**Background**

A consumer toy brand wants a battery floor toy for children from three years, made under contract. It is a bump-and-go elephant with a lit globe on its trunk and a jet pack that gives off mist. Children chase it over hard floors, pick it up and lean on it.

**Goals**

- Run unattended, averaging at least 0.12 m/s, and leave any wall it meets within 5 s.
- Pump its chest up and down by at least 5 mm, 40 to 60 times a minute, and wag its tail.
- Turn the lit globe at least once a second, and play music.
- Give visible mist from plain water, with at least 5 ml per filling.

**Constraints**

- Volume: 200,000 a year.
- Size in use: at most 200 mm long, 105 mm wide and 225 mm high, to suit the window box.
- Mass: at most 400 g with cells.
- Supply: three AA cells (IEC LR6, 14.5 × 50.5 mm), 4.5 V, about 4 W with everything running.
- Handling loads: 70 N down on the jet pack, 30 N sideways on the globe, 20 N on a front foot, 15 N down on a wing, 10 N sideways on the tail.
- A child may hold the wheels, legs, tail or globe while it runs. Nothing may break or overheat.
- Spilt water must not reach the electrics.
- Safety: ISO 8124-1 and IEC 62115. Cells accessible only with a tool.
- Cost: at most USD 6.50 ex works, without cells.

**Design reasoning**

**What the brief asks of the mechanism**

Wheels, legs, tail and globe all move at once, and a child may hold any of them. The hard cases are a wall, which must not stall the drive, and the chest lift, which must not take the driven wheels off the floor.

**1. One motor for every motion**

A motor each for wheels, legs and globe would make the gearing simple, but adds motors, leads and switching to a toy with a USD 6.50 limit. One 130-size motor drives everything. At about 8,000 rpm under load:

- Two 10:36 spur stages give 617 rpm at an upright shaft.
- A 10:26 crown stage gives 237 rpm at the drive axle. On 22.5 mm tyres that is π × 22.5 × 237 / 60 = 0.28 m/s, rolling free.
- A 10:32 crown stage and a 10:40 spur stage give 48 rpm at the crank, for legs and tail.
- A 32:16 crown stage gives 96 rpm at the globe.

**2. A turret that steers itself**

Bumper switches and a reversing drive would need sensors and control. Instead, the upright shaft runs through the pivot of a 36 mm turret and drives its axle. When the wheels are blocked, the pinion carries the turret round until they find a free way. One wheel is fast on the axle, on the crown wheel's side, so that its push and the pinion turn the turret the same way. The other runs loose, so the two can turn at different speeds.

A dry acetal drag plate, keyed to the gearbox, holds the heading while the chest is low.

**3. Keeping the turret down without lifting the chest**

The feet pitch the body by up to 5.7° about the support wheels, 47 mm behind the turret. The turret must drop 47 × tan 5.7° = 4.7 mm; it has 5 mm of float.

Its spring must be weak. The globe's ring meets a wall first, 150 mm up. With the centre of mass estimated 33 mm ahead of the support axle, the chest rises at (3.3 N × 33 − 1.2 N × 47) / 150 = 0.35 N. A stronger spring lowers that figure, and the driven wheel could lift. Eight coils of 0.4 mm wire give 0.11 N/mm: 1.2 N with the chest low, 0.6 N at full drop.

**4. Legs that give way**

A 5.7 mm crank throw, a 13 mm link and a 17 mm rocker swing both front legs through 40°. A 4 mm square steel shaft keeps them in step.

A toothed clutch slips at 31 N mm at the crank; legs, tail and globe need an estimated 10. At the ends of the swing, link and crank line up and the clutch cannot help. There, 20 N on a foot 52 mm from the shoulder puts 1,040 N mm on the rocker. Its 2.4 × 8.8 mm section at the hub's edge sees 24 MPa in bending, and the link's offset adds some twist. The hub's 5.6 mm square, which carries the leg, is nearer its limit: 4.8 × 1,040 / 5.6³ = 28 MPa in shear, where acetal yields at about 35.

A seesaw on the same crank pin wags the tail. A push on the tail ends on a rib one way and on the battery box the other, so its ball stays in the fork.

**5. A globe that turns round lamps that don't**

Lamps turning with the globe would need slip rings. So a fixed hollow stem carries the lamp board, and a 2 mm shaft inside it turns the globe from its upper pole.

The globe is clear ABS. Polystyrene would cost less, but it is brittle, and a drop could break it into sharp pieces. The clear ABS has still to pass the drop test. The knurled shaft is pressed into a hub of plain ABS that is cemented in, which keeps the strain of the press fit out of the clear dome. A sleeve inside the globe takes knocks on the stem. At the stem's step, 30 N × 30 mm on a 9 mm tube with a 6 mm bore gives about 16 MPa.

**6. Cells on end**

Laid flat side by side, three cells cover 43.5 × 50.5 mm. Neither side passes the 34 mm between the support-wheel wells. Standing in a triangle at 14.6 mm pitch, they fit in a box 33 mm wide, low in the rump, where they balance the high globe.

The door has a 12 mm hook and a captive screw, so a tool is needed.

**7. Mist within 4 W**

A heater would put a hot part in a child's toy and take more than the cells can spare. A 16 mm piezo mesh disc takes about 0.42 A and is fed by a cotton wick. Two silicone seals, squeezed from 1.5 to 1.25 mm, grip its rim.

The tank's room is 7.5 ml; wick and lid take 1.3 and a felt pad 0.5, which leaves 5.7 ml. The wick lies almost 6 mm above the tank's floor, so the last 2 ml would reach it only by splashing. The pad, a 2 mm washer round the wick, fills the tank's width and leads them up. It sits under the filler, where air and water can pass over it. A grommet closes the barrel off from the body, and spilt water drains behind the saddle.

**8. Shells split down the middle**

An upper and a lower shell would cut across trunk and gear train. Left and right halves draw sideways, and the whole drive lies in one half while it is wired. The four shell screws enter from the right. Two pressed pegs hold the trunk's seam, so no screw shows there.

**Making it**

At 200,000 a year, moulds pay for every plastic piece.

- **Body, legs, jet pack, gearbox, turret, wheels:** ABS, 1.2 to 1.8 mm walls with draft. The outer mouldings come to an estimated 130 g; at 3 mm they would gain about 90 g and break the 400 g limit.
- **Gears:** acetal against nylon at every mesh, module 0.5.
- **Round shafts:** steel wire, 2 mm, headed where a collar stops a hub. Those that turn run greased in 2.15 mm moulded holes, except at the crank, whose own 8 mm hub is the journal. No ball bearings.
- **Contacts:** stamped phosphor bronze. One shape serves three places, and one coil spring serves four.
- **Wings:** two mouldings, each used twice, make both.
- **Tyres, seals, grommet, filler cap:** rubber, silicone and TPE.
- **Bought:** motor, speaker, slide switch, disc, wick, felt pad, connectors, screws.

**Wiring**

Cells feed the main board through the slide switch; the board carries reverse-polarity protection and a 1.1 A resettable fuse. The motor has its own 0.5 A fuse, because held wheels bypass the clutch. The five plugs do not interchange. Lamp leads run up inside the stem; the disc's leads pass through the grommet.

**Assembly and service**

1. Build the globe round its stem. Lay it with gears, motor and crank shaft in the right gearbox half, close the box and press on the crank.
2. From below, add spring, drag plate, turret, pinion, axle and cover.
3. Build tank, pad, wick, disc and nozzle, then close the jet pack round them.
4. Lay speaker, board, switch, battery box, leg shaft, gearbox, rocker, tail and jet pack in the left shell. Plug in the leads; fit link and seesaw.
5. Close and screw the right shell. Add saddle, support wheels, hind legs, ears and front legs.
6. Fit cells, door and filler cap, and screw down the cap's strap.

With the nozzle's two screws out, the wick draws out rearward. The right saddle half has a well over the shell screw beneath it, so all four shell screws can be reached once the right front leg is off.

**Check against the brief**

- **Average speed 0.12 m/s:** to be tested. I estimate 0.14 to 0.19, as the toy veers and slows while its feet drag.
- **Leaves a wall within 5 s:** to be tested. This is the weakest point: the turret should let go at about 0.33 N, about the push that starts to lift the chest, and it needs good tyre grip. At some headings the driven wheel may lift briefly while the chest is up. Before release, a smaller drag rim must make the turret let go sooner, and the driven wheel's load must be worked out at every heading.
- **Chest lift 5 mm:** met; about 63 × sin 5.7° = 6 mm at the shoulder. **Rate:** 48 a minute at 8,000 rpm; to be tested, as worn cells slow the motor.
- **Globe:** 1.6 turns a second at 8,000 rpm; to be tested on worn cells.
- **Tail and music:** provided; sound level to be tested.
- **Water 5 ml:** the tank takes enough, 7.5 − 1.3 − 0.5 = 5.7 ml. Without the felt pad, only 7.5 − 1.3 − 2 = 4.2 ml would surely reach the wick. Still to be tested: that 5 ml of a filling reaches the disc, and that the mist is visible.
- **Size:** met; about 176 of 200 mm from globe to tail, 94 of 105 mm across the front feet, 201 of 225 mm high with the chest raised.
- **Mass:** estimated 340 g; to be weighed.
- **Cells:** met; three AA behind a screwed door.
- **Power:** 0.35 + 0.42 + 0.10 + 0.05 = 0.92 A, or 4.1 W at 4.5 V. On target with no margin; to be measured.
- **70 N on the jet pack:** to be tested. Each wheel stub sees 35 N × 2.6 mm, about 15 MPa even without the hind leg's support.
- **30 N on the globe:** stem 16 MPa, against about 40 at yield for ABS. The step's sharp corner raises that and needs a radius, which isn't in the model yet; stem and trunk seam are to be tested.
- **20 N on a foot, 15 N on a wing, 10 N on the tail:** to be tested. The leg hub's square has little to spare; if it twists, it must grow, and its journal with it.
- **Held parts:** clutch and motor fuse are provided; temperatures to be tested.
- **Spilt water, ISO 8124-1, IEC 62115:** to be tested. The disc's drive, 70 V peak to peak or about 25 V RMS, is open against IEC 62115's 24 V limit: it must come down, or be shown to be allowed, before release. The filler cap comes off and is a small part. The age grade allows that, but a three-year-old could still choke on it, so a strap ties it to the jet pack. The strap is a ring moulded to the cap's front and held behind it by a flange screw; its two legs, each 4 × 1.4 mm, unfold as the cap is drawn out. It has still to stand the pull test, and makes the cap's mould a little dearer.
- **Cost:** not costed. One motor, self-steering and shared pieces serve it; the clear ABS, felt pad and cap strap add to it, and must be in the sum when it is worked out.

design.py (build123d, millimetres) builds the pieces and their assembly, and ends with product, the parts list, where each made piece names the folder of its shop programs. Its other words: bodies: what moves as one, the first standing still; joins: how the copies of a body hold; joints: a tree, each at 0 in the pose drawn; after: joints that move first; holds_by: the pair that keeps a setting, or hand, or load; loops: pins that close a linkage; couples: gears, screws, belts and cables; followers: pushed along until they touch; rolls: how it runs on the floor; rocks: how it rocks; springs: their two ends; cables: drawn only; order: each copy with the way it comes from, and how far; show: about six seconds of the product at work; along: threaded on before the wire is fixed; pushed: stays until it is moved on; yearly: how many are made in a year; spec: the ratings, loads, sizes and flows of such a product; drives: what moves each axis. Part 1 of 3:

FILE: design.py
"""Bump-and-go elephant with a lit globe on its trunk and a misting jet pack. One motor drives wheels, front legs, tail and globe."""
import math
from functools import cache

from build123d import *


# ---------------------------------------------------------------- sizes
# Places are (x, height). Pieces that part in the centre plane are drawn lying: x, height, and z outward from that plane.
WALL, THIN, RIB = 1.8, 1.4, 1.2  # shells; small mouldings; ribs
DRAFT, SLIGHT = 1, 0.6  # draft of walls; of ribs, pins and bores
RELIEF, LEAD_IN, PLAY = 0.5, 0.3, 0.25  # PLAY: of a moulded pin in a moulded hole
OUTSIDE = 50  # beyond every shell

# Rows of a sculpted half: foot a (x, height), foot b (x, height), rise, fullness toward a and toward b, place of the crest from a to b
BODY = [
    (79.4, 54, 68.7, 75, 7, 0.55, 0.55, 0.5),
    (82, 43, 65.5, 77.2, 14.5, 0.57, 0.56, 0.5),
    (79.5, 28, 61.5, 78.4, 22, 0.6, 0.6, 0.5),
    (71, 14.5, 56, 79.1, 27, 0.67, 0.64, 0.5),
    (57, 7.8, 49, 79.5, 29.5, 0.78, 0.66, 0.5),
    (39, 7, 40, 80, 30.5, 0.86, 0.66, 0.5),
    (17, 7.2, 31, 80.8, 30.7, 0.85, 0.66, 0.5),
    (-6, 8.6, 24, 82.2, 30.2, 0.78, 0.68, 0.5),
    (-25.5, 15, 19.5, 84.2, 29.3, 0.66, 0.68, 0.5),
    (-37, 32, 17, 86.5, 28.3, 0.62, 0.69, 0.5),
    (-40.3, 51, 15.6, 88.7, 28.3, 0.61, 0.68, 0.5),
    (-42, 63.5, 15, 91, 30.5, 0.62, 0.66, 0.5),
    (-46.3, 73, 14.9, 96, 34.5, 0.63, 0.62, 0.48),
    (-50, 85, 13.4, 104, 35, 0.62, 0.62, 0.45),
    (-51, 97, 9, 112.3, 30.8, 0.62, 0.62, 0.42),
    (-50, 106, 0, 118.6, 24.5, 0.64, 0.6, 0.38),
    (-48.5, 111.5, -12, 120.7, 19.5, 0.66, 0.57, 0.4),
    (-47.8, 114.5, -20.3, 121.1, 16.5, 0.66, 0.6, 0.46),
]
TRUNK = [  # two wrinkles and the rolled tip
    (-47.6, 115.6, -21.7, 123.2, 15.4, 0.66, 0.62, 0.5),
    (-47.5, 116.4, -22.7, 125.2, 14.4, 0.66, 0.62, 0.5),
    (-47.7, 117.2, -22.3, 126.9, 14.7, 0.66, 0.62, 0.5),
    (-48, 118, -23.1, 128.5, 14.1, 0.66, 0.62, 0.5),
    (-48.7, 119.2, -22.5, 130.7, 15, 0.66, 0.62, 0.5),
    (-48.6, 121, -23.6, 133.1, 14.6, 0.66, 0.62, 0.5),
    (-47.2, 122.5, -26, 133.9, 12.6, 0.63, 0.6, 0.5),
]
TRUNK_CORE = [(-47.7, 117.5, -22.8, 126.9, 14.4, 0.66, 0.62, 0.5), (-48.6, 121.7, -24.6, 134.6, 14.2, 0.66, 0.62, 0.5)]  # smooth inside
DIP_AT, DIP_R, DIP_FLARE = (1, -21.8), 14, 11  # in the sides of the rim; across and along the globe's axis
TUSK = [
    (-36.5, 118.6, -34.6, 117.4, 1.3, 0.55, 0.55, 0.5),
    (-40.3, 115.4, -35.6, 114, 2.6, 0.55, 0.55, 0.5),
    (-42, 110, -36, 110.4, 3, 0.55, 0.55, 0.5),
    (-40.3, 104.6, -35.2, 108.4, 2.8, 0.55, 0.55, 0.5),
    (-35.6, 102.2, -33.2, 107.4, 2.4, 0.55, 0.55, 0.5),
    (-32.2, 103.4, -31.6, 106, 1.3, 0.55, 0.55, 0.5),
]
TUSK_SUNK = 0.7
LIPS, LIPS_END = [((-26.7, 82.7), 29, 6.5, -25), ((-20, 97.2), 32, 6, -5)], -43  # centre, radius, half thickness, slope; both fade into the cheeks
EYE, EYE_SIZE, EYE_SLOPE = (-17, 111.2), (9.3, 5.2), 20
BROW = [(-2.8, 115.9), (-0.7, 115), (0.3, 112.4), (-1, 109.4), (-2, 110), (-2.2, 112.6)]
VENTS, VENT_SIZE = [((10.8, 51), -24), ((10, 41.7), -3), ((12, 33.6), 28)], (5.8, 2.3)
VENT_SUNK, VENT_SLIT, VENT_SLIT_UP = 0.9, (4, 0.7), 1  # each is a dish, open along its upper edge
SHELL_SCREWS = [(5.8, 106), (44.5, 71.8), (73, 41)]
CHEST_SCREW = (-28, 35.5)  # under the right shoulder
LIP_HIGH, LIP_STEP, LIP_PLAY = 1.2, 0.8, 0.1
TRUNK_PEGS, PEG_D, PEG_L, PEG_GRIP = [(-41, 107.5), (-20.4, 113.5)], 4.6, 6, 0.08  # pressed across the seam, each holds 100 N against a knock on the globe

SADDLE = [(30.3, 56), (28.7, 69), (27.3, 86), (62.9, 86), (61.3, 69), (59.6, 56)]
SADDLE_GAP, SADDLE_HIGH, SADDLE_BEAD = 0.1, 1.3, 1.8
SADDLE_PEGS = [(36, 68.5), (54, 69.5)]  # the rear one stands above the swing of the tail lever's fork

SHOULDER = (-16, 43)
LEG_Z, LEG_WALL, LEG_SPLAY, LEG_SLOPE = 33, 1.6, 0.11, 220  # the rim's plane rises toward the foot
FRONT_LEG = [  # from the shoulder screw
    (15.2, 6.4, 9.6, 12.1, 2.5, 0.55, 0.55, 0.5),
    (17.8, -1, 2.2, 15.4, 9.3, 0.57, 0.57, 0.5),
    (14.3, -12, -8.3, 14.8, 13.4, 0.58, 0.58, 0.5),
    (5, -21, -17.8, 8.7, 13.1, 0.58, 0.58, 0.5),
    (-5, -25.5, -24.7, -1.5, 11.5, 0.58, 0.58, 0.5),
    (-13, -29.3, -30.5, -9.8, 10.3, 0.59, 0.59, 0.5),
    (-19.5, -34.5, -37.5, -14.3, 9.7, 0.62, 0.62, 0.5),
    (-26.5, -37.5, -44.7, -17.3, 9.2, 0.62, 0.62, 0.5),
    (-33.5, -36, -47.2, -22.5, 6.8, 0.6, 0.6, 0.5),
    (-39, -32.6, -44.3, -27.6, 2.4, 0.55, 0.55, 0.5),
]
FRONT_PAW = [
    [(-9, 1), (-7.1, 4.4), (-4.2, 4.2), (-2.6, 2.8), (0.7, 4.5), (4.3, 2.4), (4.5, -2.1), (0.9, -6.4), (-4.7, -7.6), (-7.8, -4)],
    [(-14, -8.3), (-11.7, -6.3), (-8.3, -7.8), (-6.8, -11.8), (-9.1, -14.9), (-12.2, -14.4), (-12.8, -11.4)],
    [(-4.9, -12.8), (-3, -9.7), (0.8, -9.7), (2, -12.2), (0.2, -14), (-1.3, -16.4), (-4, -15.4)],
    [(-43.6, -20), (-40.3, -19.6), (-38, -23), (-37.8, -26.4), (-34.2, -26.6), (-31, -30), (-31.4, -33.4), (-36, -31.6), (-42, -26)],
]
COVER_SCREW, COVER_EDGE = (-31, -21), 1.2
LEG_RIB = 20  # along the leg
HUB_D, JOURNAL_D, HUB_SQUARE, LEG_SHAFT_SQUARE = 10, 8, 5.6, 4
HUB_FROM, HUB_SHOULDER, HUB_SEAT, HUB_END, LEG_SHAFT_END = 12.8, 22.6, 31.3, 37, 22

HAUNCH_Z = 26
HIND_LEG = [
    (40.5, 62.9, 51.5, 62.8, 2.5, 0.55, 0.55, 0.5),
    (32.5, 58.8, 59.5, 58.6, 11, 0.57, 0.57, 0.5),
    (25, 49.5, 66, 49.5, 16.5, 0.58, 0.58, 0.5),
    (22.3, 38, 65.3, 38, 17.2, 0.58, 0.58, 0.5),
    (23.6, 26, 60.4, 26, 15.8, 0.61, 0.6, 0.5),
    (25.8, 17.5, 61.6, 18.5, 15, 0.64, 0.62, 0.5),
    (26.6, 11.4, 60, 12.8, 12.8, 0.64, 0.62, 0.5),
    (31.5, 7.8, 54.5, 8.2, 7.5, 0.6, 0.6, 0.5),
    (38.5, 6.6, 48, 6.8, 2.4, 0.55, 0.55, 0.5),
]
HIND_PAW = [
    [(45.1, 50.9), (46.8, 55.4), (50, 56.4), (52, 53.4), (55.7, 52.6), (57.5, 49.3), (55.5, 45.2), (49.5, 43.8), (45.7, 45.8)],
    [(35.5, 45.1), (36.4, 48.2), (37.6, 51.6), (40.4, 51.6), (42.8, 47.1), (41.6, 43.2), (37.4, 43.1)],
    [(42.2, 38.9), (43.9, 41.8), (47.2, 42.2), (49.6, 39.4), (48.3, 37.2), (45.9, 37.6), (43.6, 36.9)],
    [(28.6, 16.4), (31.5, 18.2), (34.6, 17.2), (37, 20.2), (41.6, 20.4), (44.6, 16.1), (44, 12.4), (36, 11.8), (30, 12.6)],
]
HAUNCH_PEGS = [(36, 47), (54, 47)]
WHEEL, WHEEL_D, WHEEL_Z, WHEEL_W, STUB_D = (47, 11), 22, 18.8, 5, 4

EAR = [(21.3, 65.6), (23.4, 67), (27.5, 68.3), (32.3, 74), (32.5, 82), (26.8, 91), (17.5, 97), (7, 99.3), (-2, 97), (-7, 90), (-8.7, 80), (-6.1, 69.5), (0, 61), (8, 57.3), (14.8, 57.8), (19, 61), (20.4, 63.6)]
EAR_RIM, EAR_CROWN, EAR_R = 36.8, (12, 79, 42.7), 85
EAR_LOOP, EAR_LOOP_W = [(20.3, 66.8), (20.8, 72.7), (18, 78.6), (13.2, 82.4), (8.9, 81.2), (7, 77.4), (9, 72), (14.4, 67.9)], 1.2  # a teardrop, from the notch
EAR_STEM, EAR_STEM_SIZE, EAR_STEM_END = (-1, 85), (14, 6), 22

TAIL_ROOT, TAIL_LEAN, TAIL_GAP = (73, 66.55), 27, 0.5
TAIL = [  # across, along
    (-2.5, 10.3, 2.5, 10.3, 2.4, 0.55, 0.55, 0.5),
    (-5.8, 7.8, 5.8, 7.8, 7.3, 0.57, 0.57, 0.5),
    (-7.8, 2, 7.8, 2, 10.8, 0.58, 0.58, 0.5),
    (-7.6, -6, 7.6, -6, 11.2, 0.58, 0.58, 0.5),
    (-5.9, -14, 5.9, -14, 9, 0.58, 0.58, 0.5),
    (-4.4, -20.5, 4.4, -20.5, 6, 0.58, 0.58, 0.5),
    (-5.9, -23.5, 5.9, -23.5, 7.2, 0.58, 0.58, 0.5),
    (-7, -28, 7, -28, 8, 0.58, 0.58, 0.5),
    (-5.4, -33, 5.4, -33, 5.5, 0.58, 0.58, 0.5),
    (-2.4, -35.8, 2.4, -35.8, 2.2, 0.55, 0.55, 0.5),
]
TUFT_GROOVES, TUFT_FROM, TUFT_TO = (-5.3, -3.3, -1.1, 1.1, 3.3, 5.3), -21.4, -35.3
TAIL_JOURNAL, TAIL_SQUARE, TAIL_PEG, TAIL_CORE, TAIL_ARM, TAIL_DEPTH, TAIL_BALL = 7, 4.8, 7, 2.4, 17, 18, 4
TAIL_ELBOW, TAIL_ARM_T = TAIL_ARM - 2.8, 4
TAIL_STOP, TAIL_STOP_DEPTH, TAIL_STOP_H, TAIL_STOP_END = 18, 13, 8, 10.5  # the swing at which the pivot's arm lands on its rib; the rib's place and size

GLOBE_CENTRE, GLOBE_LEAN, GLOBE_R, GLOBE_WALL = (-50.6, 160.3), 22, 31, 1.5
FACETS = [(9, 20), (24, 20), (38.5, 17), (52, 14), (65, 10), (77.5, 6), (90, 1)]  # latitude, count
GLOBE_SCREW_R, GLOBE_SCREW_ANGLE, GLOBE_POST_D, GLOBE_PILOT = 23, -58, 5.2, 1.8  # a stout post and a wide pilot, as strained clear ABS can craze
RING_D, RING_W, RING_RIBS, RING_WEB = 67.6, 4, 90, 1.2
NECK_D, STEM_D, STEM_FOOT, STEM_TOP, POST_D, POST_END = 15.6, 9, 12.6, -1, 7.6, 6
GLOBE_HUB_D, GLOBE_HUB_FLAT, GLOBE_HUB_L = 5, 2, 6.7
COLLAR_D, COLLAR_TOP, STEM_FLANGE, STEM_SQUARE = 16, -33.3, -43.5, 11  # along the globe's axis
NECK_END, STEM_STEP, STEM_UNDER, STEM_END = -COLLAR_TOP - 0.05, COLLAR_TOP + 3, STEM_FLANGE - 2.2, STEM_FLANGE - 4
LAMP_Z, LAMP_D, LAMP_BORE, BOARD_T, SLEEVE_END = -7, 24, 7.6, 1.6, 9

PACK_FRONT, PACK_RISE = (29.5, 101), 3
BARREL = [(0, 13.7), (0.7, 14.5), (4, 14.7), (4.5, 14.1), (10, 15), (17, 15.6), (28, 16), (28.6, 16.9), (34.5, 16.9), (35.5, 15.9)]  # along, radius
BARREL_L = BARREL[-1][0]
NOSE_R, NOSE_L, NOSE_FLANGE = 11.6, 13, 1.6
TANK_R, TANK_FROM, TANK_TO, TANK_WALL = 11.2, 3.2, 29.5, 1.3
FILLER_X, FILLER_D, FILLER_TOP, CAP_D = 16.5, 14.6, 15.8, 18.6
STRAP_R, STRAP_SCREW_X, STRAP_SEAT = (10.3, 14.3), 32, 18.1  # the cap's strap: a ring round it, and the place and height of its screw
PAD_D, PAD_T = 19.8, 2  # felt, squeezed to 19.5 in the tank
DISC_D, DISC_T, SEAL_BORE, SEAL_T, SEAL_FITTED, WICK_D = 16, 0.6, 12, 1.5, 1.25, 8  # 16 mm piezo mesh disc, gripped at its rim with 45 N
DISC_X = TANK_TO + THIN + SEAL_FITTED
NOZZLE_END, LUG_Y, LUG_T, SPINE_W = 48, 13.2, 2.4, 6
ARCH_AT, ARCH_R, ARCH_OUT = 13.2, 2.2, 1.2  # on the barrel's rear face, over the nozzle
WING_AT, WING_DROOP, POD_R, POD_NOSE, TIP_R, WING_SPAN = (1.5, 26.3, -4.8), 21, 6.3, 8.5, 3.7, 14.2
WING_TAB, WING_WEB, WING_ROOT, WING_RIBS = (9.5, 22.5), 1.7, -14, (12.5, 17, 21.5)
PILOT_D, WING_PILOTS, BARREL_PILOTS = 2, [(12, -11.7), (20, -11.7)], [(26.7, 14.2), (26.7, -14.2)]  # locate the cemented halves
FOOT_AT, FOOT_SLOPE, FOOT_SIZE = (47.7, 79.4), 4, (22, 12)  # where the barrel is keyed into the back
FOOT_GROOVE, FOOT_GROOVE_DEPTH, FOOT_END = (-2.5, -0.3), 1.4, -3.7
GROMMET_X, GROMMET_HOLE, FOOT_FLOOR, DRAIN_X, DRAIN_D, VENT_D = 11.5, 3.8, -16.3, 32, 2.5, 0.5

MODULE, SHIFT, BACKLASH = 0.5, 0.25, 0.1
PINION, WHEEL_TEETH, CROWN, AXLE_CROWN, CLUTCH_TEETH, GLOBE_TEETH = 10, 36, 32, 26, 40, 16
SHAFT_D, PRESS_D, RUN_D = 2, 1.97, 2.15  # every shaft is knurled where a hub is pressed on
STOP_D, STOP_T = 3.4, 0.7  # a headed collar stops each hub that sits in mid shaft; the others are pressed flush with its end
GEAR_W, PINION_W, CROWN_BACK = 2.5, 4.5, 1.4
IDLER_X = MODULE * (PINION + WHEEL_TEETH) / 2
MOTOR_X, MOTOR_FACE = 2 * IDLER_X, 44.7
MOTOR_D, MOTOR_FLATS, MOTOR_L, MOTOR_SHAFT, MOTOR_TAG = 20, 15, 25, 9.5, 7.5  # size 130
IDLER_H, UPRIGHT_GEAR_H = 35.9, 39.6
BOX_FLOOR, BOX_TOP, BOX_BACK, BOX_W, BOX_WALL = 32.5, 71.5, 32.2, 12.5, 1.5
BOX_EARS = [(-9.3, 30.5), (26, 29.4), (10, 74.6)]
CRANK_BELOW_GLOBE, GLOBE_PINION_AT, GLOBE_SHAFT_TOP = 107.5, 6.6, 11.5
CLUTCH_Z, DOG_H, DOG_TEETH, CRANK_D = 5.8, 0.7, 6, 8
SPIGOT_D, SPIGOT_L = 3.7, 1.2  # centres the clutch spring on the clutch gear, as the shaft's collar does at its other end
THROW, LINK_L, ROCKER_L, ROCKER_TIP, PIN_D, PIVOT_D, FLANGE_SCREW_L = 5.7, 13, 17, 3, 4, 4, 6
LINK_Z, LINK_T, LEVER_Z, LEVER_T, LEVER_PIVOT_X = 15.4, 1.6, 19.1, 2.2, 29
TURRET_D, TURRET_TOP, TURRET_GAP, TURRET_FLOAT, TURRET_SCREW_X = 36, 25, 1.2, 5, 12
TURRET_SLEEVE, SPRING_WELL = 4.6, 7.4
DRAG_R, DRAG_RIM, DRAG_KEY, DRAG_KEY_W, DRAG_KEY_TOP = 16, 0.3, (3.8, 6.6), 1.5, 35.2
TYRE_D, RIM_D, TYRE_W, TYRE_STRETCH, TRACK, TURRET_FLOOR = 22, 18, 4.5, 0.6, 7.5, 6.6
TYRE_FITTED = math.sqrt(TYRE_D**2 + RIM_D**2 - (RIM_D - TYRE_STRETCH) ** 2)  # across, once it is stretched on
AXLE_H, TURRET_CEILING, DRAG_TOP = TYRE_D / 2, TURRET_TOP - RIB, TURRET_TOP + DRAG_RIM + RIB
DRAG_SEAT = DRAG_TOP - 0.4  # of the turret's spring
UPRIGHT_FROM, UPRIGHT_STOP, IDLER_FROM, IDLER_STOP = AXLE_H + 1.6, BOX_FLOOR + BOX_WALL + 0.1, BOX_FLOOR - 0.5, BOX_FLOOR + BOX_WALL + 0.3
TURRET_PINION_W = TURRET_CEILING - TURRET_FLOAT - UPRIGHT_FROM
CLUTCH_HUB, SPRING_SEAT, GLOBE_CROWN_END, CROWN_HUB = CLUTCH_Z - 1.2, 2.5, 8.1, 2.2
CRANK_FACE, PIN_TOP, CRANK_SHAFT_FROM, CROWN_PIN_FROM = LINK_Z - 0.2, LEVER_Z + LEVER_T + 0.2, 0.3 - BOX_W, CROWN_HUB - 0.15 - STOP_T
IDLER_L, UPRIGHT_L, AXLE_L, CRANK_SHAFT_L, CROWN_PIN_L = 12.5, BOX_TOP + 0.6 - UPRIGHT_FROM, 2 * (TRACK + TYRE_W), CRANK_FACE - CRANK_SHAFT_FROM, 13.5
GLOBE_SHAFT_L = CRANK_BELOW_GLOBE - GLOBE_PINION_AT + GLOBE_SHAFT_TOP

# Battery bay for three AA cells (IEC LR6, 14.5 x 50.5), and the electrics
CELL_PITCH, CELL_X, CELL_L = 14.6, 41.7, 50.3
BAY_R, BAY_WALL, DIVIDER_FROM, DOOR_H, DOOR_T, CONTACT_T, CELL_SPRING = 7.9, 1.2, 4.9, 7, 2.4, 0.25, 4.3
DOOR, DOOR_CORNER = [(21.9, 0), (22.3, 16.4), (46, 16.4), (62.6, 7.7)], 3  # one side of its outline, from the seam
DOOR_SCREW_X, DOOR_WELL, DOOR_CUP, WAIST_L = 28.2, 2.4, 8, 2.5
HOOK_W, HOOK_T, HOOK_REACH, BAR_T, BAY_FLANGE = 12, 2.2, 3, 1.8, 1.6
HEEL_END, HEEL_H, LIP_W, TONGUE_W, LEDGE_W, CRADLE_H = 67.3, 18, 14.8, 8, 1.8, 36
CONTACT_W, CONTACT_HOLE, TAG_STUD, TAG_CORNER, TAG_REACH = 8, 2.1, 5.2, 1, 7.4
RETURN_ANGLE, TERMINAL_ANGLE, TERMINAL_W, TERMINAL_L, TERMINAL_SOLDER = 193, -20, 6, 9, 4.2
STUD_D, STUD_HEAD_D, STUD_HEAD_H = 2, 3, 0.5
SPEAKER, SPEAKER_D, SPEAKER_Z, SPEAKER_T = (6.2, 42), 27, 22, 4.5
SWITCH, SWITCH_SLOPE, SWITCH_SIZE, SWITCH_KNOB, SWITCH_TRAVEL, SWITCH_PITCH = (-28.1, 22), 38, (6.7, 6.4, 12.7), 3.9, 2.2, 4.7  # SS12D10
BOARD, BOARD_SIZE, BOARD_Z, BOARD_HOLES = (-18, 93), (40, 28), 15, [(-16.5, 10.5), (16.5, -10.5)]
BOARD_CORNER, BOARD_HOLE_D = 2, 2.2
SOCKETS = {  # pin 1 on the board (y is down), pitch of the two leads, housing's spans along and across, its height, and the plug's; no two mate
    "supply": ((-10.5, 10.5), 2.5, (-2.45, 4.95), (-3.4, 2.35), 7, 9.8),  # JST XH, 2 ways
    "motor": ((14, 10.5), 2, (-1.95, 3.95), (-2.8, 1.7), 6, 8),  # JST PH, 2 ways
    "speaker": ((3.6, 11), 1.5, (-1.5, 3), (-2.2, 1.3), 4.5, 5.8),  # JST ZH, 2 ways
    "mist": ((15.5, 1.8), 1.25, (-1.5, 2.75), (-1.15, 2.05), 4.2, 5.7),  # Molex PicoBlade, 2 ways
    "lamps": ((-16.5, -10), 3, (-1.5, 4.5), (-2.2, 1.3), 4.5, 5.8),  # JST ZH, the outer two of 3 ways
}
LAMP_PAD_R, LAMP_LEAD_R, LEAD_D, LEAD_BEND = 8.2, 2.1, 0.8, 2.9
CLIP_X, CLIP_SLOTS, MIST_PITCH = 22, [(67.5, 16), (70, 17)], 1.3  # height and distance from the seam of the two supply leads


# ---------------------------------------------------------------- places that follow from the sizes
def polar(at, r, degrees):
    return at[0] + r * math.cos(math.radians(degrees)), at[1] + r * math.sin(math.radians(degrees))


def bearing(a, b):
    return math.degrees(math.atan2(b[1] - a[1], b[0] - a[0]))


def corner(a, b, opposite):
    """The angle between a triangle's sides a and b."""
    return math.degrees(math.acos((a * a + b * b - opposite * opposite) / (2 * a * b)))


GLOBE_UP = 90 + GLOBE_LEAN
CRANK = polar(GLOBE_CENTRE, -CRANK_BELOW_GLOBE, GLOBE_UP)
CROWN_AT = (0, CRANK[1] - math.sqrt((MODULE * (PINION + CLUTCH_TEETH) / 2) ** 2 - CRANK[0] ** 2))
ROCKER_NEAR, ROCKER_FAR = (corner(math.dist(SHOULDER, CRANK), ROCKER_L, LINK_L + way * THROW) for way in (-1, 1))
LEG_SWING = ROCKER_FAR - ROCKER_NEAR
ROCKER_ANGLE = bearing(SHOULDER, CRANK) + ROCKER_NEAR
ROCKER_PIN = polar(SHOULDER, ROCKER_L, ROCKER_ANGLE)
CRANK_ANGLE = bearing(ROCKER_PIN, CRANK)
CRANK_PIN = polar(CRANK, THROW, CRANK_ANGLE)
BALL = polar(TAIL_ROOT, -TAIL_DEPTH, TAIL_LEAN)
LEVER_ANGLE = bearing(CRANK_PIN, BALL)
LEVER_FRONT = (LEVER_PIVOT_X - CRANK_PIN[0]) / math.cos(math.radians(LEVER_ANGLE))
LEVER_PIVOT = polar(CRANK_PIN, LEVER_FRONT, LEVER_ANGLE)
LEVER_REAR = math.dist(LEVER_PIVOT, BALL)
CELLS = [(CELL_X, -CELL_PITCH / 2), (CELL_X, CELL_PITCH / 2), (CELL_X + CELL_PITCH * math.sqrt(3) / 2, 0)]
BAY_MOUTH, DOOR_CUP_TOP = DOOR_H + DOOR_T, DOOR_H + DOOR_WELL + THIN
BAY_CEILING = BAY_MOUTH + 2 * CONTACT_T + CELL_SPRING + CELL_L
BAY_TOP = BAY_CEILING + THIN
DOOR_FRONT, DOOR_REAR, HEEL_W = DOOR[0][0], DOOR[-1][0], 2 * DOOR[-1][1]
BAR_X, TONGUE_H = DOOR_REAR + 1, BAY_MOUTH + BAY_FLANGE
RETURN, RETURN_CEILING = polar(CELLS[0], CELL_PITCH, RETURN_ANGLE), BAY_MOUTH + 2 * CONTACT_T + CELL_SPRING
BOARD_POSTS = [(BOARD[0] + x, BOARD[1] - y) for x, y in BOARD_HOLES]

LYING = Location((0, 0, 0), (90, 0, 0))  # from a piece drawn lying to the product; its z points to the left
STANDING = LYING.inverse()
GLOBE = Location((GLOBE_CENTRE[0], 0, GLOBE_CENTRE[1]), (0, -GLOBE_LEAN, 0))
PACK = Location((PACK_FRONT[0], 0, PACK_FRONT[1]), (0, -PACK_RISE, 0))
FOOT = Location((FOOT_AT[0], 0, FOOT_AT[1]), (0, FOOT_SLOPE, 0))
ALONG_X = Rot(0, 90, 0)
RUMP = Location((TAIL_ROOT[0], 0, TAIL_ROOT[1]), (0, 90 - TAIL_LEAN, 0)) * Rot(0, 0, 90)  # z along the tail's pivot, x to the right
FOOT_LYING, GLOBE_LYING = STANDING * FOOT * LYING, STANDING * GLOBE * LYING
SWITCH_SEAT = Pos(*SWITCH) * Rot(0, 0, SWITCH_SLOPE - 90)  # lying; y into the chest


def left(at, z=0.0, turn=0.0):
    """A place z left of the centre plane, facing left; turn is seen from the left."""
    return LYING * Pos(*at, z) * Rot(0, 0, turn)


def right(at, z=0.0, turn=0.0):
    return left(at, -z, turn) * Rot(180, 0, 0)


# ---------------------------------------------------------------- features used throughout
def cone(d, z0, z1, draft=DRAFT):
    """A pin or hole along z, d across at z0, that widens by its draft toward z1."""
    grown = d + 2 * abs(z1 - z0) * math.tan(math.radians(draft))
    base = Plane((0, 0, z0), z_dir=(0, 0, z1 - z0))
    return Solid.make_cone(d / 2, grown / 2, abs(z1 - z0), base) if draft else Solid.make_cylinder(d / 2, abs(z1 - z0), base)


def boss(d, z0, z1, draft=DRAFT):
    add(cone(d, z0, z1, draft))


def hole(d, z0, z1, draft=0):
    add(cone(d, z0, z1, draft), mode=Mode.SUBTRACT)


def mouth(d, z, way):
    """The lead-in of a bore that opens at z, toward +z if way is 1."""
    hole(d - 0.2, z - way * (LEAD_IN + 0.1), z, 45)


def tip(d, z, way):
    """The lead-in of a pin that ends at z, pointing to +z if way is 1."""
    add(turned([(d / 2 - LEAD_IN, z), (d / 2 + LEAD_IN, z), (d / 2 + LEAD_IN, z - way * 2 * LEAD_IN)]), mode=Mode.SUBTRACT)


def block(x, y, z0, z1, draft=DRAFT):
    """A rib or pocket along z over the spans x and y at z0, that widens by its draft toward z1."""
    grow = abs(z1 - z0) * math.tan(math.radians(draft))
    rim = lambda z, g: Wire.make_polygon([(x[0] - g, y[0] - g, z), (x[1] + g, y[0] - g, z), (x[1] + g, y[1] + g, z), (x[0] - g, y[1] + g, z)])
    return Solid.make_loft([rim(z0, 0), rim(z1, grow)], ruled=True)


def square(across):
    """The two spans of a square about z."""
    return [(-across / 2, across / 2)] * 2


def turned(points):
    """The solid that a profile of (radius, z) sweeps about z."""
    return Solid.revolve(Face(Wire.make_polygon([(r, 0, z) for r, z in points])), 360, Axis.Z)


def patch(points):
    """The face inside a smooth closed curve."""
    return Face(Wire([Edge.make_spline([Vector(*p) for p in points], periodic=True)]))


def teardrop(points):
    """The face inside a closed curve that is smooth but for a corner at its first point."""
    return Face(Wire([Edge.make_spline([Vector(*p) for p in (*points, points[0])])]))


def raised(face, z0, z1):
    return Solid.extrude(Pos(0, 0, z0) * face, (0, 0, z1 - z0))


def oval(at, size, slope):
    return Pos(*at) * Rot(0, 0, slope) * Face(Wire([Edge.make_ellipse(*size)]))


def slot(size, z0, z1, draft=DRAFT):
    """A round-ended pin or hole along z, of this size at z0."""
    with BuildPart() as pin:
        with BuildSketch(Plane.XY.offset(z0)):
            SlotOverall(*size)
        extrude(amount=z1 - z0, taper=-draft)
    return pin.part


def other_side(piece):
    return piece.mirror(Plane.XY)


# ---------------------------------------------------------------- sculpted forms
def blended(rows, steps=3):
    """More rows, on smooth curves through the given ones."""
    gaps = [math.dist(a[:5], b[:5]) ** 0.5 for a, b in zip(rows, rows[1:])]
    rates = [[(v - u) / h for u, v in zip(a, b)] for a, b, h in zip(rows, rows[1:], gaps)]
    slopes = [[(p * k + q * h) / (h + k) for p, q in zip(a, b)] for a, b, h, k in zip(rates, rates[1:], gaps, gaps[1:])]
    slopes = [[2 * r - s for r, s in zip(rates[0], slopes[0])], *slopes, [2 * r - s for r, s in zip(rates[-1], slopes[-1])]]
    out = []
    for a, b, p, q, h in zip(rows, rows[1:], slopes, slopes[1:], gaps):
        for t in (i / steps for i in range(steps)):
            out.append([(1 + 2 * t) * (1 - t) ** 2 * u + t * (1 - t) ** 2 * h * m + t * t * (3 - 2 * t) * v + t * t * (t - 1) * h * n for u, v, m, n in zip(a, b, p, q)])
    return [*out, rows[-1]]


def arch(row, t):
    """A point of a row's arch: t is -1 at foot a, 0 on the crest and 1 at foot b. Both feet lean in, for draft."""
    ax, ay, bx, by, rise, full_a, full_b, crest = row
    a, b = Vector(ax, ay), Vector(bx, by)
    middle = a + (b - a) * crest
    foot, full, s = (a, full_a, 1 + t) if t < 0 else (b, full_b, 1 - t)
    up, across = Vector(0, 0, rise), middle - foot
    knee = foot + up * full + across.normalized() * (rise * full * math.tan(math.radians(2 * DRAFT)))
    return foot * (1 - s) ** 3 + knee * (3 * s * (1 - s) ** 2) + (middle + up - across * full) * (3 * s * s * (1 - s)) + (middle + up) * s**3


def sections(rows, inset, spots, span=slice(None), lean=0):
    """The points of every arch at these spots, moved in square to the surface. The two end arches stay flat, and lean in by lean."""
    rows, out = blended(rows)[span], []
    for i, row in enumerate(rows):
        before, after = rows[max(i - 1, 0)], rows[min(i + 1, len(rows) - 1)]
        normal = lambda t: (arch(row, t + 0.01) - arch(row, t - 0.01)).cross(arch(after, t) - arch(before, t)).normalized()
        inward = -inset * math.copysign(1, normal(0).Z)
        out.append([arch(row, t) + normal(t) * inward for t in spots])
    for end, step in ((0, 1), (-1, -1)):
        crest = arch(rows[end], 0)
        ahead = (arch(rows[end], 1) - arch(rows[end], -1)).cross(Vector(0, 0, 1)).normalized()
        ahead *= math.copysign(1, ahead.dot(arch(rows[end + step], 0) - crest))
        out[end] = [p - ahead * (ahead.dot(p - crest) - inset) for p in out[end]]
        for k, share in enumerate((1, 1, 0.7, 0.3)):
            out[end + k * step] = [p + ahead * (share * p.Z * math.tan(math.radians(lean))) for p in out[end + k * step]]
    return out


def sculpted(rows, inset=0.0, lift=lambda p: 0, past=0.1, span=slice(None), lean=0):
    """A smooth half body lofted through rows. Its feet run on a little past z = 0; lift shears it along z."""
    wires = []
    for points in sections(rows, inset, [k * (1 + past) / 10 for k in range(-10, 11)], span, lean):
        points = [p + Vector(0, 0, lift(p)) for p in points]
        wires.append(Wire([Edge.make_spline(points, parameters=list(range(21))), Edge.make_line(points[-1], points[0])]))
    return Solid.make_loft(wires)


def footprint(rows, inset, z=0.0):
    """The outline on which such a body stands."""
    a, b = ([Vector(feet[k].X, feet[k].Y, z) for feet in sections(rows, inset, (-1, 1))] for k in (0, 1))
    return Wire([Edge.make_spline(a), Edge.make_line(a[-1], b[-1]), Edge.make_spline(b[::-1]), Edge.make_line(b[0], a[0])])


@cache
def skin(inset=0.0):
    """Half of body, head and trunk; with an inset, the room inside."""
    return sculpted(BODY + (TRUNK_CORE if inset else TRUNK), inset, past=0.14 if inset else 0.1, lean=DRAFT)


@cache
def layer(thick, over):
    """A layer on the skin, over the "back" or the "face"."""
    return sculpted(BODY + TRUNK, -thick, span={"back": slice(3, 27), "face": slice(38, 50)}[over])


def skin_z(x, y):
    return max(p.Z for p, _ in skin().find_intersection_points(Axis((x, y, 0), (0, 0, 1))))


def tusk():
    """A rounded bead that follows the cheek."""
    xs, ys = (-43, -37, -31), (102, 110.5, 119)
    cheek = [[skin_z(x, y) for y in ys] for x in xs]
    share = lambda v, at: [math.prod((v - q) / (p - q) for q in at if q != p) for p in at]
    lift = lambda p: sum(u * v * z for u, row in zip(share(p.X, xs), cheek) for v, z in zip(share(p.Y, ys), row)) - TUSK_SUNK
    return sculpted(TUSK, lift=lift, past=0.2)


def spindle(along, across):
    """A spheroid about x, by its half axes."""
    with BuildPart() as body:
        with BuildSketch():
            Ellipse(along, across)
            split(bisect_by=Plane.XZ)
        revolve(axis=Axis.X)
    return body.part


def haunch(grown, z):
    """The pocket that takes a hind leg, from z outward."""
    return Solid.make_loft([footprint(HIND_LEG, -grown, z), footprint(HIND_LEG, -grown - 0.3, z + 12)], ruled=True)


# ---------------------------------------------------------------- body shells
def bay_outline(r):
    """The rounded triangle round the three cells."""
    with BuildSketch() as outline:
        Polygon(*CELLS, align=None)
        offset(amount=r)
    return outline.sketch


def door_outline(grown):
    with BuildSketch() as outline:
        Polygon(*((x, -y) for x, y in DOOR), *DOOR[:0:-1], align=None)
        fillet(vertices().filter_by(lambda v: abs(v.Y) > DOOR[1][1] - 0.1), DOOR_CORNER)
        if grown:
            offset(amount=grown, kind=Kind.INTERSECTION)
    return outline.sketch.face()


def foot_notch(play, heights, deep):
    return FOOT_LYING * block((-FOOT_SIZE[0] / 2 - play, FOOT_SIZE[0] / 2 + play), heights, deep, -3)


def shell_openings():
    """Notches in the seam for turret, battery bay, collar, tail, door, jet pack and switch."""
    knob = SWITCH_KNOB / 2 + 0.3
    standing = [cone(TURRET_D + 2 * TURRET_GAP, 0, 18, 0), raised(door_outline(0.15), 0, 18), GLOBE * cone(COLLAR_D + 0.3, STEM_FLANGE - 0.1, -28, 0), RUMP * cone(TAIL_JOURNAL + 0.3, -3.5, 2, 0)]
    lying = [block((CELLS[2][0], HEEL_END + 0.2), (0, HEEL_H + 1), HEEL_W / 2 + 0.2, -3), SWITCH_SEAT * block((-knob, knob), (-7, 0.5), knob + SWITCH_TRAVEL / 2, -3)]
    lying += [foot_notch(0.3, (FOOT_END, 3), FOOT_SIZE[1] / 2 - FOOT_GROOVE_DEPTH + 0.1), *(foot_notch(0.3, span, FOOT_SIZE[1] / 2 + 0.25) for span in ((FOOT_END - 0.1, FOOT_GROOVE[0] + 0.1), (FOOT_GROOVE[1] - 0.1, 3)))]
    return [STANDING * tool for tool in standing] + lying


def dip(grown):
    return GLOBE_LYING * Pos(*DIP_AT) * cone(2 * (DIP_R + grown), -2, 20, DIP_FLARE)


def shell_ribs():
    """What stands in the room of both halves."""
    wide, deep, long = SWITCH_SIZE
    ribs = [dip(WALL), haunch(0.25 + WALL, HAUNCH_Z - WALL), Pos(*WHEEL) * cone(WHEEL_D + 5, WHEEL_Z - 1.8, OUTSIDE), Pos(*SHOULDER) * cone(JOURNAL_D + 4, HUB_SHOULDER + 0.2, OUTSIDE)]
    ribs += [Pos(*EAR_STEM) * Rot(0, 0, 90) * slot([v + 2.4 for v in EAR_STEM_SIZE], EAR_STEM_END, OUTSIDE)]
    ribs += [Pos(*at) * cone(7, HAUNCH_Z - 4, OUTSIDE) for at in HAUNCH_PEGS]
    ribs += [Pos(*at) * cone(5.6, BOX_W + 0.1, OUTSIDE, SLIGHT) for at in BOX_EARS]
    ribs += [GLOBE_LYING * block((-20, 20), (y, y + RIB), 0, OUTSIDE, SLIGHT) for y in (STEM_FLANGE + 0.25, STEM_UNDER - 0.25 - RIB)]
    ribs += [SWITCH_SEAT * block(x, y, 0, OUTSIDE, SLIGHT) for x, y in [((wide / 2 + 0.15, wide / 2 + 0.15 + RIB), (-5, deep + 0.5)), ((-wide / 2 - 0.15 - RIB, -wide / 2 - 0.15), (-5, deep + 0.5)), ((-wide / 2 - 0.15 - RIB, wide / 2 + 0.15 + RIB), (deep + 0.15, deep + 0.15 + RIB))]]
    ribs += [SWITCH_SEAT * block((-RIB / 2, RIB / 2), (-5, deep + 0.5), long / 2 + 0.1, OUTSIDE, SLIGHT)]
    ribs += [Pos(SHELL_SCREWS[1][0], 0) * block((-RIB / 2, RIB / 2), (BAY_TOP + 0.25, SHELL_SCREWS[1][1]), 4, OUTSIDE, SLIGHT)]  # holds the battery box down
    ribs += [block((x, x + RIB), (0, h - 0.05), 0, OUTSIDE, SLIGHT) for x, h in ((DOOR_FRONT - LEDGE_W, TONGUE_H), (HEEL_END + 0.2, HEEL_H))]  # its two ends lie on these
    ribs += [block((CELL_X - 2, CELLS[2][0] + 3), (CRADLE_H, CRADLE_H + RIB), 0, OUTSIDE, SLIGHT) - STANDING * bay_body(-0.2)]  # and its flanks against this
    return ribs


@cache
def shell_outside():
    with BuildPart() as outside:
        add(skin())
        for at, radius, half, slope in LIPS:
            add(Pos(*at) * Rot(0, 0, 90 + slope) * Rot(180, 0, 0) * spindle(half, radius) & block((-OUTSIDE - 10, LIPS_END), (80, 110), -OUTSIDE, OUTSIDE, 0))
        split(bisect_by=Plane.XY)
        add(tusk())
        add([raised(face, 5, OUTSIDE) & layer(RELIEF, "face") for face in (oval(EYE, EYE_SIZE, EYE_SLOPE), patch(BROW))])
        with Locations(SHOULDER):
            boss(JOURNAL_D + 4, HUB_SEAT - 0.3, HUB_SHOULDER + 1)
        add([dip(0), haunch(0.25, HAUNCH_Z)], mode=Mode.SUBTRACT)
        with Locations(WHEEL):
            hole(WHEEL_D + 2, WHEEL_Z - 0.4, OUTSIDE, DRAFT)
    return outside.part


@cache
def shell_room():
    """The hollow that the two halves share."""
    with BuildPart() as room:
        add(skin(WALL))
        add(shell_ribs(), mode=Mode.SUBTRACT)
    return room.part


def shell(posts):
    with BuildPart() as half:
        add(shell_outside())
        add(shell_room().cut(*posts), mode=Mode.SUBTRACT)
        with Locations(WHEEL):  # stub axle
            boss(STUB_D + 1.6, WHEEL_Z - 0.1, 12)
            boss(STUB_D, WHEEL_Z - 0.1, HAUNCH_Z + 2.5, -SLIGHT)
            hole(STUB_D - 1.9, 12, HAUNCH_Z + 1, -SLIGHT)
        for at in BOX_EARS:  # spigots that carry the gearbox
            with Locations(at):
                boss(4.6, BOX_W - 2.5, BOX_W + 0.1, 0)
                tip(4.6, BOX_W - 2.5, -1)
                hole(2.7, BOX_W - 2.5, min(HAUNCH_Z - WALL, skin_z(*at) - 3.2), -SLIGHT)
        with Locations(SHOULDER):
            hole(JOURNAL_D + 0.45, HUB_SHOULDER, OUTSIDE, SLIGHT)
        with Locations(*HAUNCH_PEGS):
            hole(4.62, HAUNCH_Z - 4, OUTSIDE, SLIGHT)
        with Locations(*SADDLE_PEGS):
            hole(2.1, 18, OUTSIDE, SLIGHT)
        add(Pos(*EAR_STEM) * Rot(0, 0, 90) * slot([v + 0.1 for v in EAR_STEM_SIZE], EAR_STEM_END, OUTSIDE, SLIGHT), mode=Mode.SUBTRACT)
        add(GLOBE_LYING * block((-STEM_SQUARE / 2 - 0.1, STEM_SQUARE / 2 + 0.1), (STEM_END - 2, STEM_UNDER), STEM_SQUARE / 2 + 0.1, -1), mode=Mode.SUBTRACT)
        add(SWITCH_SEAT * block((-1, 1), (SWITCH_SIZE[1] - 1, SWITCH_SIZE[1] + 3), SWITCH_PITCH + 0.8, -1), mode=Mode.SUBTRACT)
    return half.part


def vent_slits(grown=0.0):
    return [oval(polar(at, VENT_SLIT_UP, slope + 90), [v + grown for v in VENT_SLIT], slope) for at, slope in VENTS]


def make_left_shell():
    screws = [*SHELL_SCREWS, CHEST_SCREW]
    with BuildPart() as seat:  # for the speaker
        with Locations(SPEAKER):
            boss(SPEAKER_D + 0.3 + 2 * RIB, SPEAKER_Z + 1.5, OUTSIDE)
            hole(SPEAKER_D + 0.3, SPEAKER_Z + 1.5, OUTSIDE, -SLIGHT)
            with PolarLocations(0, 3, 60):
                add(block((SPEAKER_D / 2 - 1.5, SPEAKER_D / 2 + 0.6), (-RIB / 2, RIB / 2), SPEAKER_Z + SPEAKER_T, OUTSIDE, SLIGHT))
    posts = [Pos(*at) * cone(5.2, 0, OUTSIDE, SLIGHT) for at in screws] + [Pos(*at) * cone(4.8, BOARD_Z + BOARD_T, OUTSIDE) for at in BOARD_POSTS]
    posts += [Pos(*at) * cone(PEG_D + 1, 0, OUTSIDE, SLIGHT) for at in TRUNK_PEGS]
    with BuildPart() as clip:  # holds the supply leads, and relieves their solder joints
        add(block((CLIP_X, CLIP_X + RIB), (CLIP_SLOTS[0][0] - 2, CLIP_SLOTS[1][0] + 2), 14, OUTSIDE, SLIGHT))
        add([block((CLIP_X - 1, CLIP_X + 3), (h - LEAD_D / 2, h + LEAD_D / 2), z + LEAD_D / 2, 13, SLIGHT) for h, z in CLIP_SLOTS], mode=Mode.SUBTRACT)
    with BuildPart() as half:
        add(shell([*posts, seat.part, clip.part]))
        add(raised(Face(footprint(BODY + TRUNK_CORE, LIP_STEP + LIP_PLAY), [footprint(BODY + TRUNK_CORE, WALL - 0.05)]), -LIP_HIGH, 0) - block((-60, -10), (111.5, 140), -5, 5, 0) - SWITCH_SEAT * block((-5.6, 5.6), (-5, 5), -5, 5, 0))
        add(shell_openings(), mode=Mode.SUBTRACT)
        for at in screws:
            with Locations(at):
                hole(2.2, 0, skin_z(*at) - 3.8, -SLIGHT)
        for at in BOARD_POSTS:
            with Locations(at):
                hole(1.7, BOARD_Z + BOARD_T, skin_z(*at) - 2.8, -SLIGHT)
        for at in TRUNK_PEGS:
            with Locations(at):
                boss(PEG_D, -PEG_L, 0, 0)
                tip(PEG_D, -PEG_L, -1)
                hole(PEG_D - 1.9, -PEG_L, skin_z(*at) - 4, -SLIGHT)
        add([raised(oval(at, VENT_SIZE, slope), SPEAKER_Z + SPEAKER_T, OUTSIDE) - skin(VENT_SUNK) for at, slope in VENTS], mode=Mode.SUBTRACT)
        add([raised(slit, SPEAKER_Z + SPEAKER_T + 0.3, OUTSIDE) for slit in vent_slits()], mode=Mode.SUBTRACT)
    return half.part


def shell_wells():
    return [Pos(*at) * cone(5.4, 2, OUTSIDE) for at in (*SHELL_SCREWS, CHEST_SCREW)]


def tail_stop():
    """A rib under the pivot's arm takes a push on the tail, and so keeps the ball in its fork; the other way, the battery box does."""
    top = -TAIL_ELBOW * math.sin(math.radians(TAIL_STOP)) - TAIL_ARM_T / 2 * math.cos(math.radians(TAIL_STOP))
    return Pos(*TAIL_ROOT) * Rot(0, 0, TAIL_LEAN) * block((-TAIL_STOP_DEPTH - RIB, -TAIL_STOP_DEPTH), (top - TAIL_STOP_H, top), TAIL_STOP_END, OUTSIDE, SLIGHT)


def make_right_shell():
    screws = [*SHELL_SCREWS, CHEST_SCREW]
    with BuildPart() as half:
        add(shell([*(Pos(*at) * cone(7.8, 0, OUTSIDE) for at in screws), *(Pos(*at) * cone(PEG_D + 2.6, 0, OUTSIDE, SLIGHT) for at in TRUNK_PEGS), tail_stop()]))
        add(raised(Face(footprint(BODY + TRUNK_CORE, LIP_STEP), [footprint(BODY + TRUNK_CORE, WALL + 0.3)]), -1, LIP_HIGH + 0.2) - block((-60, -10), (111.8, 140), -5, 5, 0) - SWITCH_SEAT * block((-5.3, 5.3), (-5, 5), -5, 5, 0), mode=Mode.SUBTRACT)
        add(shell_openings(), mode=Mode.SUBTRACT)
        add(shell_wells(), mode=Mode.SUBTRACT)
        with Locations(*screws):
            hole(2.9, 0, 2)
        with Locations(*TRUNK_PEGS):
            hole(PEG_D - PEG_GRIP, 0, PEG_L + 0.5)
            mouth(PEG_D - PEG_GRIP, 0, -1)
        add([Pos(*at) * cone(PEG_D - PEG_GRIP, PEG_L + 0.5, OUTSIDE, -DRAFT) & skin(WALL + 0.1) for at in TRUNK_PEGS], mode=Mode.SUBTRACT)
    return other_side(half.part)


def saddle_notch():
    return foot_notch(0.7, (-5, 5), FOOT_SIZE[1] / 2 + 0.4)


def saddle():
    with BuildPart() as cloth:
        with BuildSketch():
            Polygon(*SADDLE[::-1], align=None)
        extrude(amount=OUTSIDE - 10, taper=DRAFT)
        bead = cloth.part & Pos(*SADDLE[1]) * Rot(0, 0, 6) * block((-5, 2), (-20, 20), -1, OUTSIDE, -DRAFT) & layer(SADDLE_BEAD, "back")
        add(layer(SADDLE_HIGH, "back"), mode=Mode.INTERSECT)
        add(bead)
        add(layer(SADDLE_GAP, "back"), mode=Mode.SUBTRACT)
        add(haunch(0.3, HAUNCH_Z - 6), mode=Mode.SUBTRACT)
        add(saddle_notch(), mode=Mode.SUBTRACT)
        add([Pos(*at) * cone(2, skin_z(*at) - 3.5, OUTSIDE, 0) & layer(SADDLE_HIGH / 2, "back") for at in SADDLE_PEGS])
        for at in SADDLE_PEGS:
            with Locations(at):
                tip(2, skin_z(*at) - 3.5, -1)
    return cloth.part


def make_left_saddle():
    return saddle()


def make_right_saddle():
    with BuildPart() as cloth:
        add(saddle())
        add(shell_wells()[1], mode=Mode.SUBTRACT)
    return other_side(cloth.part)


# ---------------------------------------------------------------- legs, ears and tail
def splay(p):
    return LEG_SPLAY * (p.X * math.cos(math.radians(LEG_SLOPE)) + p.Y * math.sin(math.radians(LEG_SLOPE)))


def leg_rim(z=0.0):
    return Plane((0, 0, z), z_dir=(*polar((0, 0), -LEG_SPLAY, LEG_SLOPE), 1))


def cover_plate(inset, under):
    return raised(Face(footprint(FRONT_LEG, inset)), -6, 10).split(leg_rim(under)).split(leg_rim(THIN), Keep.BOTTOM)


COVER_Z = splay(Vector(COVER_SCREW))
LEG_WELL = HUB_END + 1.8 - LEG_Z


@cache
def make_left_front_leg():
    with BuildPart() as room:
        add(sculpted(FRONT_LEG, LEG_WALL, splay, 0.2))
        add(Rot(0, 0, LEG_SLOPE) * block((LEG_RIB - RIB / 2, LEG_RIB + RIB / 2), (-30, 30), LEG_RIB * LEG_SPLAY + 2, 20, SLIGHT), mode=Mode.SUBTRACT)
        hole(HUB_D + 0.4, HUB_SEAT - LEG_Z - 3, 20, SLIGHT)
        with Locations(COVER_SCREW):
            hole(4.6, COVER_Z + 2.8, 20, DRAFT)
    with BuildPart() as leg:
        add(sculpted(FRONT_LEG, 0, splay))
        split(bisect_by=leg_rim())
        under = sculpted(FRONT_LEG, RELIEF, splay, 0.15)
        add([raised(patch(mark), 2, 20) - under for mark in FRONT_PAW], mode=Mode.SUBTRACT)
        add(room.part, mode=Mode.SUBTRACT)
        add(cover_plate(COVER_EDGE - 0.1, -1) - cone(HUB_D + 0.6, -5, 10, 0), mode=Mode.SUBTRACT)
        boss(HUB_D, HUB_SEAT + 0.1 - LEG_Z, 2)
        add(block(*[(-HUB_SQUARE / 2 - 0.05, HUB_SQUARE / 2 + 0.05)] * 2, HUB_END - LEG_Z, -5, SLIGHT), mode=Mode.SUBTRACT)
        hole(5.4, LEG_WELL, 20, DRAFT)
        hole(2.9, 0, LEG_WELL)
        with Locations(COVER_SCREW):
            hole(1.6, COVER_Z + 2.8, COVER_Z + 8.1)
    return leg.part


def make_right_front_leg():
    return other_side(make_left_front_leg())


@cache
def make_left_leg_cover():
    with BuildPart() as cover:
        add(cover_plate(COVER_EDGE, 0))
        hole(HUB_D + 0.9, -5, 10)
        with Locations(COVER_SCREW):
            boss(6.8, COVER_Z + 2.8, COVER_Z + 0.7)
            hole(4.3, COVER_Z + 1.6, -5, DRAFT)
            hole(2.2, -5, 10)
    return cover.part


def make_right_leg_cover():
    return other_side(make_left_leg_cover())

@cache
def make_left_hind_leg():
    with BuildPart() as tubes:  # two pegs and the axle's socket
        with Locations(*HAUNCH_PEGS):
            boss(4.6, 0, -4, -SLIGHT)
            tip(4.5, -4, -1)
            boss(5.2, 0, 20, SLIGHT)
            hole(2.6, -4, 20, -SLIGHT)
        with Locations(WHEEL):
            boss(STUB_D + 2.4, WHEEL_Z + WHEEL_W + 0.3 - HAUNCH_Z, 20, SLIGHT)
            hole(STUB_D + 0.1, -3, 20, -SLIGHT)
    with BuildPart() as leg:
        add(sculpted(HIND_LEG))
        split(bisect_by=Plane.XY)
        under = sculpted(HIND_LEG, RELIEF, past=0.15)
        add([raised(patch(mark), 2, 20) - under for mark in HIND_PAW], mode=Mode.SUBTRACT)
        add(sculpted(HIND_LEG, LEG_WALL, past=0.2).cut(*tubes.solids()), mode=Mode.SUBTRACT)
        add(tubes.part.split(Plane.XY, Keep.BOTTOM))
    return leg.part


def make_right_hind_leg():
    return other_side(make_left_hind_leg())


def ear_dome(inset):
    return Pos(*EAR_CROWN[:2], EAR_CROWN[2] - EAR_R) * Rot(90, 0, 0) * Solid.make_sphere(EAR_R - inset)


def ear_room(inset):
    """Behind the ear, inside its rim."""
    shrunk = [polar(p, inset * 1.1, bearing(p, EAR_CROWN)) for p in EAR]
    return raised(patch(shrunk), EAR_RIM - 1, OUTSIDE) & ear_dome(inset)


@cache
def make_left_ear():
    with BuildPart() as ear:
        extrude(Pos(0, 0, EAR_RIM) * patch(EAR), amount=10, dir=(0, 0, 1))
        add(ear_dome(0), mode=Mode.INTERSECT)
        fillet(ear.faces().filter_by(GeomType.SPHERE)[0].edges(), 1.4)
        middle = [sum(v) / len(EAR_LOOP) for v in zip(*EAR_LOOP)]
        loop = teardrop(EAR_LOOP) - teardrop([polar(p, EAR_LOOP_W, bearing(p, middle)) for p in EAR_LOOP])
        add(raised(loop.face(), EAR_RIM + 2, OUTSIDE) & ear_dome(-RELIEF))
        stem = Pos(*EAR_STEM) * Rot(0, 0, 90)
        add(ear_room(WALL) - stem * slot(EAR_STEM_SIZE, EAR_STEM_END + LEAD_IN, OUTSIDE, SLIGHT), mode=Mode.SUBTRACT)
        add(stem * slot(EAR_STEM_SIZE, EAR_STEM_END + LEAD_IN, EAR_RIM + 1, SLIGHT))
        add(stem * slot([v - 2 * LEAD_IN for v in EAR_STEM_SIZE], EAR_STEM_END, EAR_STEM_END + LEAD_IN, 45))
        add(stem * slot([v - 2.4 for v in EAR_STEM_SIZE], EAR_STEM_END, OUTSIDE, -SLIGHT) & ear_dome(WALL), mode=Mode.SUBTRACT)
    return ear.part


def make_right_ear():
    return other_side(make_left_ear())


def make_tail():
    with BuildPart() as tail:
        add(sculpted(TAIL))
        split(bisect_by=Plane.XY)
        under = sculpted(TAIL, RELIEF, past=0.15)
        add([block((x - 0.4, x + 0.4), (TUFT_TO + abs(x) / 2, TUFT_FROM), 1, 12) - under for x in TUFT_GROOVES], mode=Mode.SUBTRACT)
        add(sculpted(TAIL, THIN, past=0.25) - cone(TAIL_JOURNAL + 2, 0, 15), mode=Mode.SUBTRACT)
        add(block(*[(-TAIL_SQUARE / 2 - 0.05, TAIL_SQUARE / 2 + 0.05)] * 2, 8.2, -1, SLIGHT), mode=Mode.SUBTRACT)
    return tail.part


def make_tail_pivot():
    """Trapped between the shells; its arm ends in a ball that the tail lever works."""
    r, flange, elbow, end = TAIL_JOURNAL / 2, -WALL - 0.7, TAIL_ELBOW, -TAIL_DEPTH - 1.7
    with BuildPart() as pivot:
        add(turned([(0, TAIL_GAP), (r, TAIL_GAP), (r, flange), (r + 1.4, flange), (r + 1.4, flange - 1.5), (0, flange - 1.5)]))
        with BuildSketch(Plane.XZ):
            Polygon((-2, flange - 1), (-2, -6), (3.5, -7.6), (elbow - 3, -13.2), (elbow - 3, -16), (elbow - 1.6, end), (elbow, end), (elbow, -11), (4, flange - 1), align=None)
        extrude(amount=TAIL_ARM_T / 2, both=True)
        add(block(*[(-TAIL_SQUARE / 2, TAIL_SQUARE / 2)] * 2, TAIL_GAP + TAIL_PEG, TAIL_GAP, 0))
        add(Pos(0, 0, -TAIL_DEPTH) * ALONG_X * cone(TAIL_BALL - 1, elbow - 1, TAIL_ARM, 0))
        with Locations((TAIL_ARM, 0, -TAIL_DEPTH)):
            Sphere(TAIL_BALL / 2, rotation=(0, 90, 0))
        hole(TAIL_CORE, flange - 1.5, TAIL_GAP + TAIL_PEG, SLIGHT)
    return pivot.part


# ---------------------------------------------------------------- globe
def faceted():
    """The upper half of a ball of hexagonal facets."""
    with BuildPart() as ball:
        add(block(*[(-GLOBE_R - 2, GLOBE_R + 2)] * 2, RING_WEB / 2, GLOBE_R + 2, 0))
        for row, (latitude, count) in enumerate(FACETS):
            for k in range(count):
                way = Vector(*polar((0, 0), math.cos(math.radians(latitude)), (k + row / 2) * 360 / count), math.sin(math.radians(latitude)))
                split(bisect_by=Plane(way * GLOBE_R, z_dir=way), keep=Keep.BOTTOM)
    return ball.part


GLOBE_SCREWS = [polar((0, 0), GLOBE_SCREW_R, GLOBE_SCREW_ANGLE + turn) for turn in (0, 180)]


def globe_key(play, z0, z1):
    """Round, with one flat."""
    return cone(GLOBE_HUB_D + 2 * play, z0, z1, -SLIGHT) & block((-GLOBE_HUB_D, GLOBE_HUB_FLAT + play), (-GLOBE_HUB_D, GLOBE_HUB_D), z0, z1, -SLIGHT)


def make_upper_globe():
    with BuildPart() as room:
        Sphere(GLOBE_R - GLOBE_WALL, rotation=(90, 0, 0))
        hole(POST_D, POST_END, OUTSIDE, SLIGHT)
        with Locations(*GLOBE_SCREWS):
            hole(GLOBE_POST_D, 0, OUTSIDE, SLIGHT)
    with BuildPart() as dome:
        add(faceted())
        add(room.part, mode=Mode.SUBTRACT)
        add(globe_key(0.05, POST_END, POST_END + GLOBE_HUB_L + 0.3), mode=Mode.SUBTRACT)
        mouth(GLOBE_HUB_D + 0.1, POST_END, -1)
        hole(2 * GLOBE_HUB_FLAT - 0.2, POST_END + GLOBE_HUB_L, GLOBE_R - GLOBE_WALL - 0.3, -SLIGHT)
        with Locations(*GLOBE_SCREWS):
            boss(GLOBE_POST_D - 0.1, -RING_WEB / 2, RING_WEB / 2)
            hole(GLOBE_PILOT, -RING_WEB / 2, 16, -SLIGHT)
            mouth(GLOBE_PILOT, -RING_WEB / 2, -1)
    return dome.part


def make_globe_hub():
    """Takes the strain of the shaft's knurl, and is cemented into the clear globe."""
    with BuildPart() as hub:
        add(globe_key(0, POST_END, POST_END + GLOBE_HUB_L))
        tip(GLOBE_HUB_D, POST_END + GLOBE_HUB_L, 1)
        boss(POST_D - 0.6, POST_END - 1, POST_END, 0)
        hole(PRESS_D, 0, GLOBE_SHAFT_TOP)
        hole(PRESS_D + 2 * LEAD_IN, 0, POST_END)
        mouth(PRESS_D, POST_END, -1)
    return hub.part


def globe_wells():
    return [Pos(x, -y) * cone(4.3, 2, OUTSIDE) for x, y in GLOBE_SCREWS]
